**Kick-off: rail kit for mounting a 2U UPS in a four-post rack**

Customers buy our 2U UPS and battery packs for 19-inch racks they already own, and the distance between front and rear posts differs from site to site. We need one kit, a left and a right rail, that fits them all and forms a fixed shelf. The UPS slides in from the front. The rails stay put in service.

**Rack.** EIA-310, 9.5 mm square holes. The facing sides of the front and rear posts are 530 to 1,000 mm apart. The two outer holes of the lower unit, 31.75 mm apart, are free for the rails; left and right hole lines are 465.1 mm apart. One unit is 44.45 mm.

**UPS.** Body 440 mm wide, 86 mm high and up to 650 mm deep, up to 80 kg. The batteries sit in front, so the centre of mass is about 250 mm behind the front posts. Its ears are screwed to the posts in the upper unit.

**Targets**
- Under full load, nothing hangs more than 1 mm into the unit below.
- The bare pair weighs at most 2.5 kg.
- One fitter sets the length by hand with less than 50 N. The rail keeps that length when hung by either end.
- A 500 N pull must not part a rail.
- Fitting takes a screwdriver, from the front and rear of the rack only.
- Indoor equipment rooms, after storage in unheated warehouses: no rust.
- 30,000 kits a year, at no more than 12 euros a pair to make.

**Means.** We have laser cutting, press brakes, welding, roll forming, presses with our own toolroom, powder coating, a plating line and assembly benches. Regular suppliers cover extrusions, castings, turned parts, plastics mouldings, bearings and fasteners.

---

**What the rack and the UPS fix**

The UPS weighs up to 80 kg. That is 785 N, or 392 N a rail. With the centre of mass 250 mm back, the rear post's share is largest when the rail is short: 392 × 250 / 477.5 = 205 N. The slides suffer most when it is long.

Height is tight. Two units are 88.9 mm and the UPS takes 86, so a 3 mm ledge would already put it into the unit above. I use 2 mm. A rail 43.2 mm high, centred on its two holes, sits 0.6 mm above the bottom of the unit. The UPS then stands at 2.6 mm and ends at 88.6 mm.

Sideways, I put the inner face of each web 9.7 mm inboard of its hole line. That leaves 445.7 mm between webs for a 440 mm body.

**Reaching 1,000 mm from 530**

Two nested members are the obvious rail. Closed within 530 mm, they overlap by at most 60 mm at 1,000. The rear post carries 392 × 250 / 1,000 = 98 N there, so the joint sees 98 × 470 = 46 N·m, or about 770 N at each end of a 60 mm lever. That is too short a grip, so I take three members.

They close to 477.5 mm and open to 1,100. The reach beyond the brief is there for grip: right out, the overlaps are 126 and 101 mm, and at 1,000 mm they total 327 mm.

Right out at 80 kg, taking the ends as hinged, the rear post carries 89 N. The moment where the front member ends is 89 × 644 = 57 N·m. Over 126 mm that is 455 N at the middle member's nose and about 545 N under the front member's top flange. The middle member's section modulus is about 700 mm³, which gives some 80 MPa. The rear member sees 31 N·m on about 370 mm³, again some 80 MPa. In bending, sheet of 1.5 mm is enough for both.

The material is S355 steel, zinc plated. Aluminium has a third of the stiffness and would sag three times as far at the same section. Stainless steel costs more, and is called for only if zinc fails the rust test for unheated warehouses. Steel of 3 mm throughout would bring the pair to about 3.5 kg.

**A ledge inside and guides outside, from one sheet**

Only the front member needs a ledge. Its ledge runs from 29.5 to 456 mm behind the front post, with the centre of mass near its middle. It is 22.5 mm wide.

The lower edge of the web is bent inward for this ledge, so it cannot also be bent outward to carry the slide. A second strip welded on would do it, but adds a piece and a weld line to each rail. Instead I cut five hooks out of the web. They stay level with the ledge, reach outward under the middle member and turn up outside it.

The ledge hangs on the six legs left beside the hooks, 222 mm in all. Even with the whole load at its free edge, the legs see on average 392 × 22.5 / (222 × 2² / 6) = 60 MPa. The top edge is bent outward as a flange. Over its last 139 mm, where the drawn-out overlap lies, it also turns down as a lip.

Ball-bearing slides would run more smoothly, but this rail moves only while it is being fitted, which does not justify their cost. Plain sheet runs on sheet, with 0.25 mm a side and 0.15 mm above and below. The middle member is a channel with rolled edges. The rear member is a hat section whose brims run behind the middle member's lips and whose walls run on the lips' edges.

**Keeping the length, and not coming apart**

A clamp screw would hold the length, but it is loose hardware for a job that ends once the posts hold the rail. I cut two spring tongues, 45 × 10 mm, into the middle member. One rubs on the front web and one on the rear member's crown. Bent 2° further than they sit, they would press with 3 × 210,000 × 2.8 × 1.57 / 45³ = 30 N on a rigid root. The sheet round the root gives, so I count on 24 N. Each slide rubs on two faces, so friction is 2 × 24 × 0.2 = 9.6 N at a coefficient of 0.2 and 24 N at 0.5. A bend of 1.5° would give only 7.2 N at 0.2, and 7.6 N hangs on the rear slide when the rail is held by its bracket.

The same tongues are the end stops. Right out, each tip butts on a tab that stands 1.5 mm out of the face it rubs on. The middle of the channel's web is raised 1.8 mm to pass over the tab on the front web.

Pushed shut, the step in the rear bracket meets a turned-in tail on the middle member, and the tail meets the end of the front web.

**Ends**

A fitter who reaches only from front and rear cannot hold a nut, so the flanges carry the M6 threads. Extruded collars make each threaded hole 3.8 mm long, its 0.7 mm mouth included, where flat sheet gives 2. The rear flange belongs to a separate 2 mm bracket, riveted into the hat, since the hat's section offers no face for the post.

**Making it**

At 30,000 kits, dies pay. The middle member, rear member and bracket are symmetric about mid-height, so one piece serves both hands, 60,000 a year each. Only the front member is handed.

- Front member: progressive die, then a second tool folds the ledge on its legs. This asks for one thickness, one bend radius, reliefs beside each hook and collars clear of the bends.
- Middle member: a die forms panel, tongues and tail, and rolls then curl the edges from outside, as no punch could be withdrawn from under the lips.
- Rear member: punched, roll formed and cut off, so its section is constant.
- Bracket: progressive die, then tumbled.
- Rivets: bought, flat-head DIN 7338, 4 × 8 mm, three a rail.

All formed members are zinc plated before assembly. About 0.008 mm a side does not use up the play.

The bracket is riveted into the rear member, flat heads inside. The rear member slides into the middle member from behind, and its stop tab is pushed in. That pair slides into the front member from behind, and the web's stop tab is pushed out. The tabs stay flat until then, so no tongue has to be forced over one. Last, the full travel is run and the threads are gauged.

**Against the brief**

Not yet in the model: gussets and a tie. Both, the question on sag, the tolerances in height and the costing hold up its release.

- Posts 530 to 1,000 mm apart: met, 477.5 to 1,100.
- EIA-310 holes and one unit of height: met, 31.75 mm pitch and 43.2 mm, as long as the screws are centred in the square holes. Bare M6 screws have 1.75 mm of play there, so the kit includes a turned centring washer for each. Its boss, 9.3 mm across and 1.2 mm long, sits in the square hole, and its bore is 6.1 mm. With a screw of 5.8 mm at the least, that leaves 0.1 + 0.15 = 0.25 mm.
- UPS body: width met, 445.7 mm between webs for 440. Height not shown: the top is at 88.6 of 88.9 mm before sag, and the 0.25 mm at the screws leaves under 0.03 mm for the tolerances of sheet, bends and holes. These must be added up before release. If they take more, the rail must sit lower on its holes, which costs room to sag.
- 80 kg: missed. In bending alone the sliding members are lightly stressed, but the load sits inboard of the web and also twists the rail. Drawn out I expect local yielding in the front flange beside its upper screw, and the reliefs at the loaded hooks are highly stressed. Gussets must stiffen the front flange, and the stresses there and at the reliefs be worked out to stay below yield, before any load test; they may cost a weld.
- No more than 1 mm into the unit below: missed, most of all at long settings. There is 1.6 mm to sag, or 1.4 mm with the screws 0.25 mm low. At 80 kg I estimate 2.6 mm at the ledge's root at 1,100 mm, and about 1 mm more at its free edge. Even closed, the free edge sags about 1.7 mm. Doubling the sheet would take the pair to about 4 kg, and a 4 mm ledge would lift the top of the UPS to 90.6 mm, into the unit above. A heavy UPS in a deep rack belongs at the bottom, or above an empty unit. Question to the buyer: is an empty unit below acceptable, or may the pair exceed 2.5 kg for a rail stiffened everywhere but in the ledge? Whether that brings the sag down to 1.4 mm must be worked out first.
- Pair up to 2.5 kg: met. A rail is about 129 cm³ of steel, so 1.0 kg, and the pair 2.0 kg, which leaves 0.5 kg for gussets and tie.
- Under 50 N to set: 24 N by calculation, with the tongues bent 2°, to be tested.
- Keeps its length when hung: by the front end, 5 N hangs on the front slide, which needs a coefficient of 0.10. By the bracket, 7.6 N hangs on the rear slide, which needs a coefficient of 0.16. At 0.2 both hold, with 9.6 N of friction. The roots of the tongues see 24 × 45 / (10 × 1.5² / 6) = 288 MPa, where S355 yields at 355. To be tested, along with whether the tongues keep their bend.
- 500 N pull: to be tested. The tongue bears on about 1.46 × 7.8 mm, so 44 MPa.
- Screwdriver, from front and rear only: met by the rails, with four M6 screws and their centring washers each, supplied loose. The tie must go in the same way.
- No rust: to be tested.
- 12 euros: not costed. Pieces, plating and assembly must be, with gussets and tie, before release.

One weakness lies outside the targets. The thin, shallow slides are soft sideways: I estimate that 250 N sideways bows a fully drawn rail by 29 mm and bends its ends for good. The fitter must not lean on it. A UPS pushed sideways on its way in could slip off the far ledge, only 22.5 mm wide. A flat tie between the ledges must keep them from spreading. It must lie level with them and be no thicker, as the UPS slides over it and the sag leaves no room below. How its ends can hold in 2 mm ledges without weakening them has still to be worked out, and until then the need to keep the UPS on both ledges is missed.

design.py (build123d, millimetres) builds the pieces and their assembly, and ends with product, the parts list, where each made piece names the folder of its shop programs. Its other words: bodies: what moves as one, the first standing still; joins: how the copies of a body hold; joints: a tree, each at 0 in the pose drawn; holds_by: the pair that keeps a setting, or hand, or load; stops: copies that meet at the end of a range; order: each copy with the way it comes from, and how far; show: about six seconds of the product at work; stands: false if it is held, hung or bolted down; mounted: what a wall, door or bench holds; set: formed after fitting; carries: the load of its use; yearly: how many are made in a year; spec: the ratings, loads, sizes and flows of such a product.

FILE: design.py
"""Telescoping rail kit for a 2U UPS: a left and a right rail, each of three members and a rear bracket."""
from math import asin, cos, degrees, radians, sin, tan

from build123d import *

# In each piece x runs outward from the inner face of the web, and y rearward from the front post.

# Sheet: S355 in its cold-forming grade. A slit is as wide as its sheet is thick.
BEND = 0.8  # inside radius, in thicknesses
T, THIN = 2, 1.5  # front member and bracket; the two sliding members
R, THIN_R = BEND * T, BEND * THIN
RO, THIN_RO = R + T, THIN_R + THIN
PLAY, PLAY_Z = 0.25, 0.15  # on each side of a sliding member, and above and below it
RELIEF = RO + T / 2  # depth of a relief at the end of a bend
CORNER = 1.5

# Rail
CLOSED, OPEN = 477.5, 1100
HEIGHT = 43.2
DEPTH = 10.6  # over web, sliding members and hooks
END = 456  # rear end of the three members, closed
APART = 126

# Rack faces, EIA-310: M6 at the outer holes of one unit, 465.1 apart across the rack; the posts hold the length
THREAD, HOLE_PITCH, HOLE_X = 6, 31.75, 9.7
COLLAR_H = 1.8  # what the metal of a 5.55 bore for a formed thread gives

# Front member
FLANGE = 17.3  # the die marks L or R between its holes; lettering is left off
LEDGE, LEDGE_FROM = 22.5, 29.5
HOOKS = [(68, 100), (137, 169), (211, 251), (308, 348), (406, 446)]
LEGS = list(zip([LEDGE_FROM] + [y + T for _, y in HOOKS], [y - T for y, _ in HOOKS] + [END]))
HOOK_H = 5.7  # the top lip hangs down as far
WINDOW_H = 16.4
TOP_FROM, LIP_FROM = 67, 317
ROOT_RELIEF = 6  # wide and round where ledge and top flange begin, as the web is bent hardest there
COIN_D, COIN_L = 2.2, 4  # a lead-in in the bend of each leg, for the corner of the UPS

# Middle member
MIDDLE_FROM = 35
MIDDLE_X0, MIDDLE_X1 = T + PLAY, DEPTH - T - PLAY
MIDDLE_Z = HEIGHT / 2 - T - PLAY_Z  # half its height
HEM = (MIDDLE_X1 - MIDDLE_X0) / 2  # outside radius of its rolled edges
HEM_X, HEM_Z = MIDDLE_X0 + HEM, MIDDLE_Z - HEM
PANEL, PANEL_Z, PANEL_ANGLE = 1.8, 9, 35  # the middle of its web is raised, to pass over the front member's stop
PANEL_X, FOOT_Z = MIDDLE_X0 + PANEL + THIN / 2, PANEL_Z + PANEL / tan(radians(PANEL_ANGLE))
LEAD_IN = 5  # its rolled edges are cut back on the slant in front, to ride up onto each hook and inside it
MIDDLE_TRAVEL = 295  # right out, its nose lies on the middle of the fourth hook

# Rear member
REAR_FROM = 27.5
CROWN_Z = 12.6  # half the crown's height; its walls run on the edges of the middle member's lips
LIP_Z = CROWN_Z + PLAY_Z
BRIM_X = MIDDLE_X0 + THIN + PLAY
BRIM_LEAN = 25
BRIM = (MIDDLE_X1 - THIN - PLAY - BRIM_X - THIN_RO + THIN_R * cos(radians(BRIM_LEAN))) / sin(radians(BRIM_LEAN))  # its flat
REAR_TRAVEL = OPEN - CLOSED - MIDDLE_TRAVEL

# Two spring tongues in the panel rub on web and crown and keep the length; right out, each butts on a stop tab
TONGUE_L, TONGUE_W = 45, 10
FREE = 2  # degrees that a tongue is bent further than it sits: it presses with 24 N
STOP_L, STOP_W, STOP_ANGLE = 12, 8, 7
FRONT_STOP, REAR_STOP = HOOKS[-1][0], 44  # their tips: over the last window, and in the crown
FRONT_STOP_Z = WINDOW_H + STOP_W / 2
TONGUES = [  # tip, the way it points along the rail, and its outward lean
    (FRONT_STOP - MIDDLE_TRAVEL, 1, -degrees(asin((PLAY + PANEL) / TONGUE_L))),
    (REAR_STOP + REAR_TRAVEL, -1, degrees(asin((DEPTH - THIN - PANEL_X - THIN / 2) / TONGUE_L)))]
TAIL_W, TAIL_X = 8, 0.5  # the panel's rear end is turned in behind the front member's web, as the closing stop

# Rear bracket
BRACKET_W = 15.3
BRACKET_CHAMFER = 2
BRACKET_RIM = 5.7  # a whole thickness of flat beyond the bend
STEP = END + THIN  # the face that meets the middle member's closing stop
STRAP_H = 19.5
STRAP_FROM = 410  # inside the crown
RIVETS = [418, 433, 448]
RIVET_D, RIVET_HOLE = 4, 4.2
RIVET_HEAD, RIVET_HEAD_H = 7.5, 1  # DIN 7338, inside the crown
UPSET, UPSET_H = 6.5, 1.6  # the closing head


def sheet(t, *corners):
    """The section of bent sheet, t thick, whose middle line has these corners."""
    with BuildSketch() as section:
        with BuildLine():
            FilletPolyline(*corners, radius=BEND * t + t / 2)
        trace(line_width=t)
    return section.sketch


def across(y):
    """The plane across the rail at y; a negative extrusion runs rearward."""
    return Plane.XZ.offset(-y)


def collars(face):
    """Two extruded collars behind a flange's bearing face, and their M6 holes with drawn-in mouths."""
    with BuildPart() as rims:
        with Locations(face), GridLocations(0, HOLE_PITCH, 1, 2):
            Cylinder((THREAD + T) / 2, T + COLLAR_H, align=(Align.CENTER, Align.CENTER, Align.MIN))
    with BuildPart() as holes:
        with Locations(face), GridLocations(0, HOLE_PITCH, 1, 2):
            Cylinder(THREAD / 2, T + COLLAR_H, align=(Align.CENTER, Align.CENTER, Align.MIN))
            Cone(THREAD / 2 + T / 3, THREAD / 2, T / 3, align=(Align.CENTER, Align.CENTER, Align.MIN))
    return rims.part, holes.part


def tab(t, x, y, z, length, width, way, lean):
    """A tab of the sheet whose middle lies at x, with its tip at y, z: it points `way` along the rail and leans outward."""
    root = y - way * length
    tip = (x + length * sin(radians(lean)), root + way * length * cos(radians(lean)))
    with BuildPart() as part:
        with BuildSketch(Plane.XY.offset(z)):
            add(sheet(t, (x, root - way * t), (x, root), tip))
        extrude(amount=width / 2, both=True)
    return part.part


def tab_room(t, x, y, z, length, width, way):
    """What such a tab and the slit round it take out of the sheet."""
    with BuildPart() as part:
        with BuildSketch(Plane.YZ.offset(x)):
            with Locations((y - way * length / 2, z)), GridLocations(0, width + t, 1, 2):
                SlotOverall(length + 2 * t, t)
            with Locations((y - way * (length - t / 2) / 2, z)):
                Rectangle(length + 1.5 * t, width + t)
        extrude(amount=t / 2, both=True)
    return part.part


def make_front_member_right():
    top, outer = HEIGHT - T / 2, DEPTH - T / 2
    with BuildPart() as member:
        # Web and front flange
        with BuildSketch():
            add(sheet(T, (FLANGE, T / 2), (T / 2, T / 2), (T / 2, END)))
        extrude(amount=HEIGHT)
        fillet(member.edges().filter_by(Axis.Y).group_by(Axis.X)[-1], CORNER)
        rims, holes = collars(Plane((HOLE_X, 0, HEIGHT / 2), x_dir=(-1, 0, 0), z_dir=(0, 1, 0)))
        add(rims)
        add(holes, mode=Mode.SUBTRACT)

        # Room for the two long bends, their reliefs, and the windows that the hooks are cut from
        with BuildSketch(Plane.YZ):
            for y, z in ((LEDGE_FROM, 0), (TOP_FROM, HEIGHT)):
                with Locations((y, z)):
                    Rectangle(END - y, 2 * RO, align=(Align.MIN, Align.CENTER))
                with Locations((y - ROOT_RELIEF / 2, z)):
                    SlotOverall(2 * RELIEF, ROOT_RELIEF, rotation=90)
            for y0, y1 in HOOKS:
                with Locations(((y0 + y1) / 2, 0)):
                    RectangleRounded(y1 - y0 + 2 * T, 2 * WINDOW_H, T / 2)
        extrude(amount=T, mode=Mode.SUBTRACT)

        # Stop tab, pushed out once the slides are in
        add(tab_room(T, T / 2, FRONT_STOP, FRONT_STOP_Z, STOP_L, STOP_W, -1), mode=Mode.SUBTRACT)
        add(tab(T, T / 2, FRONT_STOP, FRONT_STOP_Z, STOP_L, STOP_W, -1, STOP_ANGLE))

        # Ledge, on six legs
        with BuildSketch() as ledge:
            with Locations((-R, LEDGE_FROM)):
                Rectangle(LEDGE - R, END - LEDGE_FROM, align=(Align.MAX, Align.MIN))
            fillet(ledge.vertices().group_by(Axis.X)[0], CORNER)
            with Locations([(0, y) for y0, y1 in HOOKS for y in (y0 - T / 2, y1 + T / 2)]):
                SlotOverall(2 * (RELIEF - T), T, mode=Mode.SUBTRACT)
        extrude(amount=T)
        for y0, y1 in LEGS:
            with BuildSketch(across(y0)):
                add(sheet(T, (T - RELIEF, T / 2), (T / 2, T / 2), (T / 2, RELIEF)))
            extrude(amount=y0 - y1)
            with Locations(across(y0 + COIN_L / 2)), Locations((-0.4 * COIN_D, T + 0.4 * COIN_D)):
                Cone(COIN_D / 4, COIN_D / 2, COIN_L, mode=Mode.SUBTRACT)

        # Hooks, level with the ledge
        for y0, y1 in HOOKS:
            with BuildSketch(across(y0)):
                add(sheet(T, (-R, T / 2), (outer, T / 2), (outer, HOOK_H)))
            extrude(amount=y0 - y1)

        # Top flange, flat in front and turned down as a lip at the rear
        with BuildSketch(across(TOP_FROM)):
            add(sheet(T, (T / 2, HEIGHT - RELIEF), (T / 2, top), (DEPTH, top)))
        extrude(amount=TOP_FROM - LIP_FROM)
        fillet(member.edges(Select.LAST).filter_by(Axis.Z).group_by(Axis.X)[-1].sort_by(Axis.Y)[0], CORNER)
        with BuildSketch(across(LIP_FROM)):
            add(sheet(T, (T / 2, HEIGHT - RELIEF), (T / 2, top), (outer, top), (outer, HEIGHT - HOOK_H)))
        extrude(amount=LIP_FROM - END)
        with BuildSketch(Plane.XY.offset(HEIGHT)):
            with Locations((DEPTH, LIP_FROM - T / 2)):
                SlotOverall(2 * RELIEF, T)
        extrude(amount=-T, mode=Mode.SUBTRACT)
    return member.part


def make_front_member_left():
    return mirror(make_front_member_right(), Plane.YZ)


def make_middle_member():
    """A channel with rolled edges, symmetric about z = 0, so that it serves either rail."""
    web, lip = MIDDLE_X0 + THIN / 2, MIDDLE_X1 - THIN / 2
    with BuildPart() as member:
        with BuildSketch(across(MIDDLE_FROM)):
            add(sheet(THIN, (PANEL_X, 0), (PANEL_X, PANEL_Z), (web, FOOT_Z), (web, HEM_Z)))
            with BuildLine():
                ThreePointArc((web, HEM_Z), (HEM_X, MIDDLE_Z - THIN / 2), (lip, HEM_Z))
                Line((lip, HEM_Z), (lip, LIP_Z))
            trace(line_width=THIN)
        extrude(amount=MIDDLE_FROM - END)

        # Lead-in: the cut winds round the rolled edge and runs out through the lip
        for angle in range(0, 181, 30):
            with BuildSketch(Plane(Location((HEM_X, MIDDLE_FROM - THIN, HEM_Z), (0, angle, 0)))):
                with Locations((THIN / 2 - HEM, 0)):
                    Rectangle(2 * THIN, THIN + LEAD_IN * angle / 180, align=(Align.CENTER, Align.MIN))
        loft(mode=Mode.SUBTRACT)
        with Locations((lip, MIDDLE_FROM, HEM_Z)):
            Box(2 * THIN, 2 * LEAD_IN, HEM_Z, align=(Align.CENTER, Align.CENTER, Align.MAX), mode=Mode.SUBTRACT)
        mirror(about=Plane.XY)

        # Spring tongues
        for y, way, lean in TONGUES:
            add(tab_room(THIN, PANEL_X, y, 0, TONGUE_L, TONGUE_W, way), mode=Mode.SUBTRACT)
            add(tab(THIN, PANEL_X, y, 0, TONGUE_L, TONGUE_W, way, lean))

        # Closing stop
        add(tab_room(THIN, PANEL_X, END, 0, THIN, TAIL_W, 1), mode=Mode.SUBTRACT)
        with BuildSketch():
            add(sheet(THIN, (PANEL_X, END - 3 * THIN), (PANEL_X, END + THIN / 2), (TAIL_X, END + THIN / 2)))
        extrude(amount=TAIL_W / 2, both=True)
    return member.part


def make_rear_member():
    """A hat section whose brims run behind the middle member's lips."""
    crown, wall, radius = DEPTH - THIN / 2, CROWN_Z - THIN / 2, THIN_R + THIN / 2
    heel = (BRIM_X + THIN_RO, wall)
    with BuildPart() as member:
        with BuildSketch(across(REAR_FROM)):
            add(sheet(THIN, (crown, 0), (crown, wall), heel))
            with BuildLine():
                bend = JernArc(heel, (-1, 0), radius, -90 - BRIM_LEAN)
                Line(bend @ 1, bend @ 1 + (bend % 1) * BRIM)
            trace(line_width=THIN)
        extrude(amount=REAR_FROM - END)
        mirror(about=Plane.XY)
        with Locations(Plane.YZ.offset(DEPTH)), Locations([(y, 0) for y in RIVETS]):
            Hole(RIVET_HOLE / 2)

        # Stop tab, pushed in once it is in the middle member
        add(tab_room(THIN, crown, REAR_STOP, 0, STOP_L, STOP_W, 1), mode=Mode.SUBTRACT)
        add(tab(THIN, crown, REAR_STOP, 0, STOP_L, STOP_W, 1, -STOP_ANGLE))
    return member.part


def make_rear_bracket():
    """The rear flange, and a strap that steps out into the crown; the step is the closing stop."""
    flange, step, strap = CLOSED - T / 2, STEP + T / 2, DEPTH - THIN - T / 2
    with BuildPart() as bracket:
        with BuildSketch():
            add(sheet(T, (BRACKET_W, flange), (T / 2, flange), (T / 2, step), (strap, step), (strap, STRAP_FROM)))
        extrude(amount=HEIGHT / 2, both=True)
        chamfer(bracket.edges().filter_by(Axis.Y).group_by(Axis.X)[-1], BRACKET_CHAMFER)

        # Ahead of the flange's rim only the strap is left
        with BuildSketch(Plane.YZ):
            with Locations((CLOSED - BRACKET_RIM, STRAP_H / 2)):
                RectangleRounded(CLOSED, HEIGHT, CORNER, align=(Align.MAX, Align.MIN))
            mirror(about=Plane.XZ)
        extrude(amount=DEPTH, mode=Mode.SUBTRACT)
        fillet(bracket.edges().filter_by(Axis.X).group_by(Axis.Y)[0], CORNER)
        with Locations(Plane.YZ.offset(DEPTH - THIN)), Locations([(y, 0) for y in RIVETS]):
            Hole(RIVET_HOLE / 2)
        rims, holes = collars(Plane((HOLE_X, CLOSED, 0), x_dir=(1, 0, 0), z_dir=(0, -1, 0)))
        add(rims)
        add(holes, mode=Mode.SUBTRACT)
    return bracket.part


def make_rivet():
    """A solid flat-head rivet as set through strap and crown; its shank has swollen to fill the holes."""
    with BuildPart() as rivet:
        Cylinder(RIVET_HEAD / 2, RIVET_HEAD_H, align=(Align.CENTER, Align.CENTER, Align.MIN))
        Cylinder(RIVET_HOLE / 2, THIN + T, align=(Align.CENTER, Align.CENTER, Align.MAX))
        with Locations((0, 0, -THIN - T)):
            Cylinder(UPSET / 2, UPSET_H, align=(Align.CENTER, Align.CENTER, Align.MAX))
        fillet(rivet.edges().group_by(Axis.Z)[0] + rivet.edges().group_by(Axis.Z)[-1], RIVET_HEAD_H / 2)
    return rivet.part


if __name__ == "__main__":
    middle, rear, bracket, rivet = make_middle_member(), make_rear_member(), make_rear_bracket(), make_rivet()
    rails = [Location((-APART / 2, 0, HEIGHT / 2), (0, 180, 0)), Location((APART / 2, 0, HEIGHT / 2))]
    assembly = Compound(children=[
        Location((-APART / 2, 0, 0)) * make_front_member_left(),  # Front member left-1
        Location((APART / 2, 0, 0)) * make_front_member_right(),  # Front member right-1
        *[rail * middle for rail in rails],  # Middle member
        *[rail * rear for rail in rails],  # Rear member
        *[rail * bracket for rail in rails],  # Rear bracket
        *[rail * Location((DEPTH - THIN - T, y, 0), (0, -90, 0)) * rivet for rail in rails for y in RIVETS],  # Rivet
    ])

RAILS = [("left", 1, -1), ("right", 2, 1)]  # hand, copy number, outward along x
STEEL = {"material": "structural steel S355", "finish": "#848786 zinc steel"}  # plated, with a dull grey passivation
RATED_KG = 80
FRONTS, BRACKETS = ["Front member left-1", "Front member right-1"], ["Rear bracket-1", "Rear bracket-2"]


def rivets(n):
    return [f"Rivet-{(n - 1) * len(RIVETS) + i + 1}" for i in range(len(RIVETS))]


product = {
    "name": "UPS rack mounting rail kit",
    "yearly": 30000,
    # The kit's loose rack screws, centring washers, cage nuts and UPS ears are left out
    "pieces": {
        "Front member left": {"folder": "front_member_left", **STEEL, "set": True},
        "Front member right": {"folder": "front_member_right", **STEEL, "set": True},
        "Middle member": {"folder": "middle_member", **STEEL},
        "Rear member": {"folder": "rear_member", **STEEL, "set": True},
        "Rear bracket": {"folder": "rear_bracket", **STEEL},
        "Rivet": {"bought": f"flat-head rivet DIN 7338 A {RIVET_D}x8", "material": "cold-heading steel C10C", "finish": "zinc steel", "set": True},
    },
    "bodies": {
        "front members": FRONTS,  # two separate pieces, which only the rack holds together
        **{f"{hand} middle": [f"Middle member-{n}"] for hand, n, _ in RAILS},
        **{f"{hand} rear": [f"Rear member-{n}", f"Rear bracket-{n}", *rivets(n)] for hand, n, _ in RAILS},
    },
    "joins": [[copy, f"{piece}-{n}", "stake"] for _, n, _ in RAILS for copy in rivets(n) for piece in ("Rear bracket", "Rear member")],
    "joints": [
        {"name": f"{hand} {member} slide", "type": "slide", "on": on, "moves": f"{hand} {member}", "range": [0, travel],
         "at": [out * (APART + DEPTH) / 2, END, HEIGHT / 2], "axis": [0, 1, 0], "holds_by": [f"Middle member-{n}", rubbed]}
        for hand, n, out in RAILS for member, on, travel, rubbed in (
            ("middle", "front members", MIDDLE_TRAVEL, f"Front member {hand}-1"),
            ("rear", f"{hand} middle", REAR_TRAVEL, f"Rear member-{n}"))
    ],
    "stops": [stop for hand, n, _ in RAILS for stop in (
        {"joint": f"{hand} middle slide", "at": 0, "between": [f"Middle member-{n}", f"Front member {hand}-1"]},
        {"joint": f"{hand} middle slide", "at": MIDDLE_TRAVEL, "between": [f"Middle member-{n}", f"Front member {hand}-1"]},
        {"joint": f"{hand} rear slide", "at": 0, "between": [f"Rear bracket-{n}", f"Middle member-{n}"]},
        {"joint": f"{hand} rear slide", "at": REAR_TRAVEL, "between": [f"Rear member-{n}", f"Middle member-{n}"]},
    )],
    "order": [step for hand, n, out in RAILS for step in (
        {"group": f"{hand} rear", "steps": [
            {"put": [f"Rear member-{n}"]},
            {"put": [f"Rear bracket-{n}"], "from": [-out, 0, 0], "travel": 2 * DEPTH},
            {"put": rivets(n), "from": [-out, 0, 0], "travel": DEPTH},
        ]},
        {"group": f"{hand} slides", "steps": [
            {"put": [f"Middle member-{n}"]},
            {"put": [f"@{hand} rear"], "from": [0, 1, 0], "travel": END},
        ]},
        {"put": [f"Front member {hand}-1"], "from": [0, 0, 1], "travel": 2 * HEIGHT},
        {"put": [f"@{hand} slides"], "from": [0, 1, 0], "travel": END},
    )],
    "show": [
        {"move": {f"{hand} {member} slide": travel for hand, _, _ in RAILS}, "seconds": 1.5}
        for member, travel in (("rear", REAR_TRAVEL), ("middle", MIDDLE_TRAVEL), ("rear", 0), ("middle", 0))
    ],
    "stands": False,
    "mounted": FRONTS + BRACKETS,  # each by the two screws of its flange alone, the brackets once the length is set
    "carries": [{"on": FRONTS, "newtons": round(RATED_KG * 9.81)}],
    "spec": {
        "size": [None, CLOSED, HEIGHT],
        "rated_kg": RATED_KG,
        "mates": [[copy, face] for copy in FRONTS + BRACKETS for face in ("rack 19 rail", "M6")],
    },
}
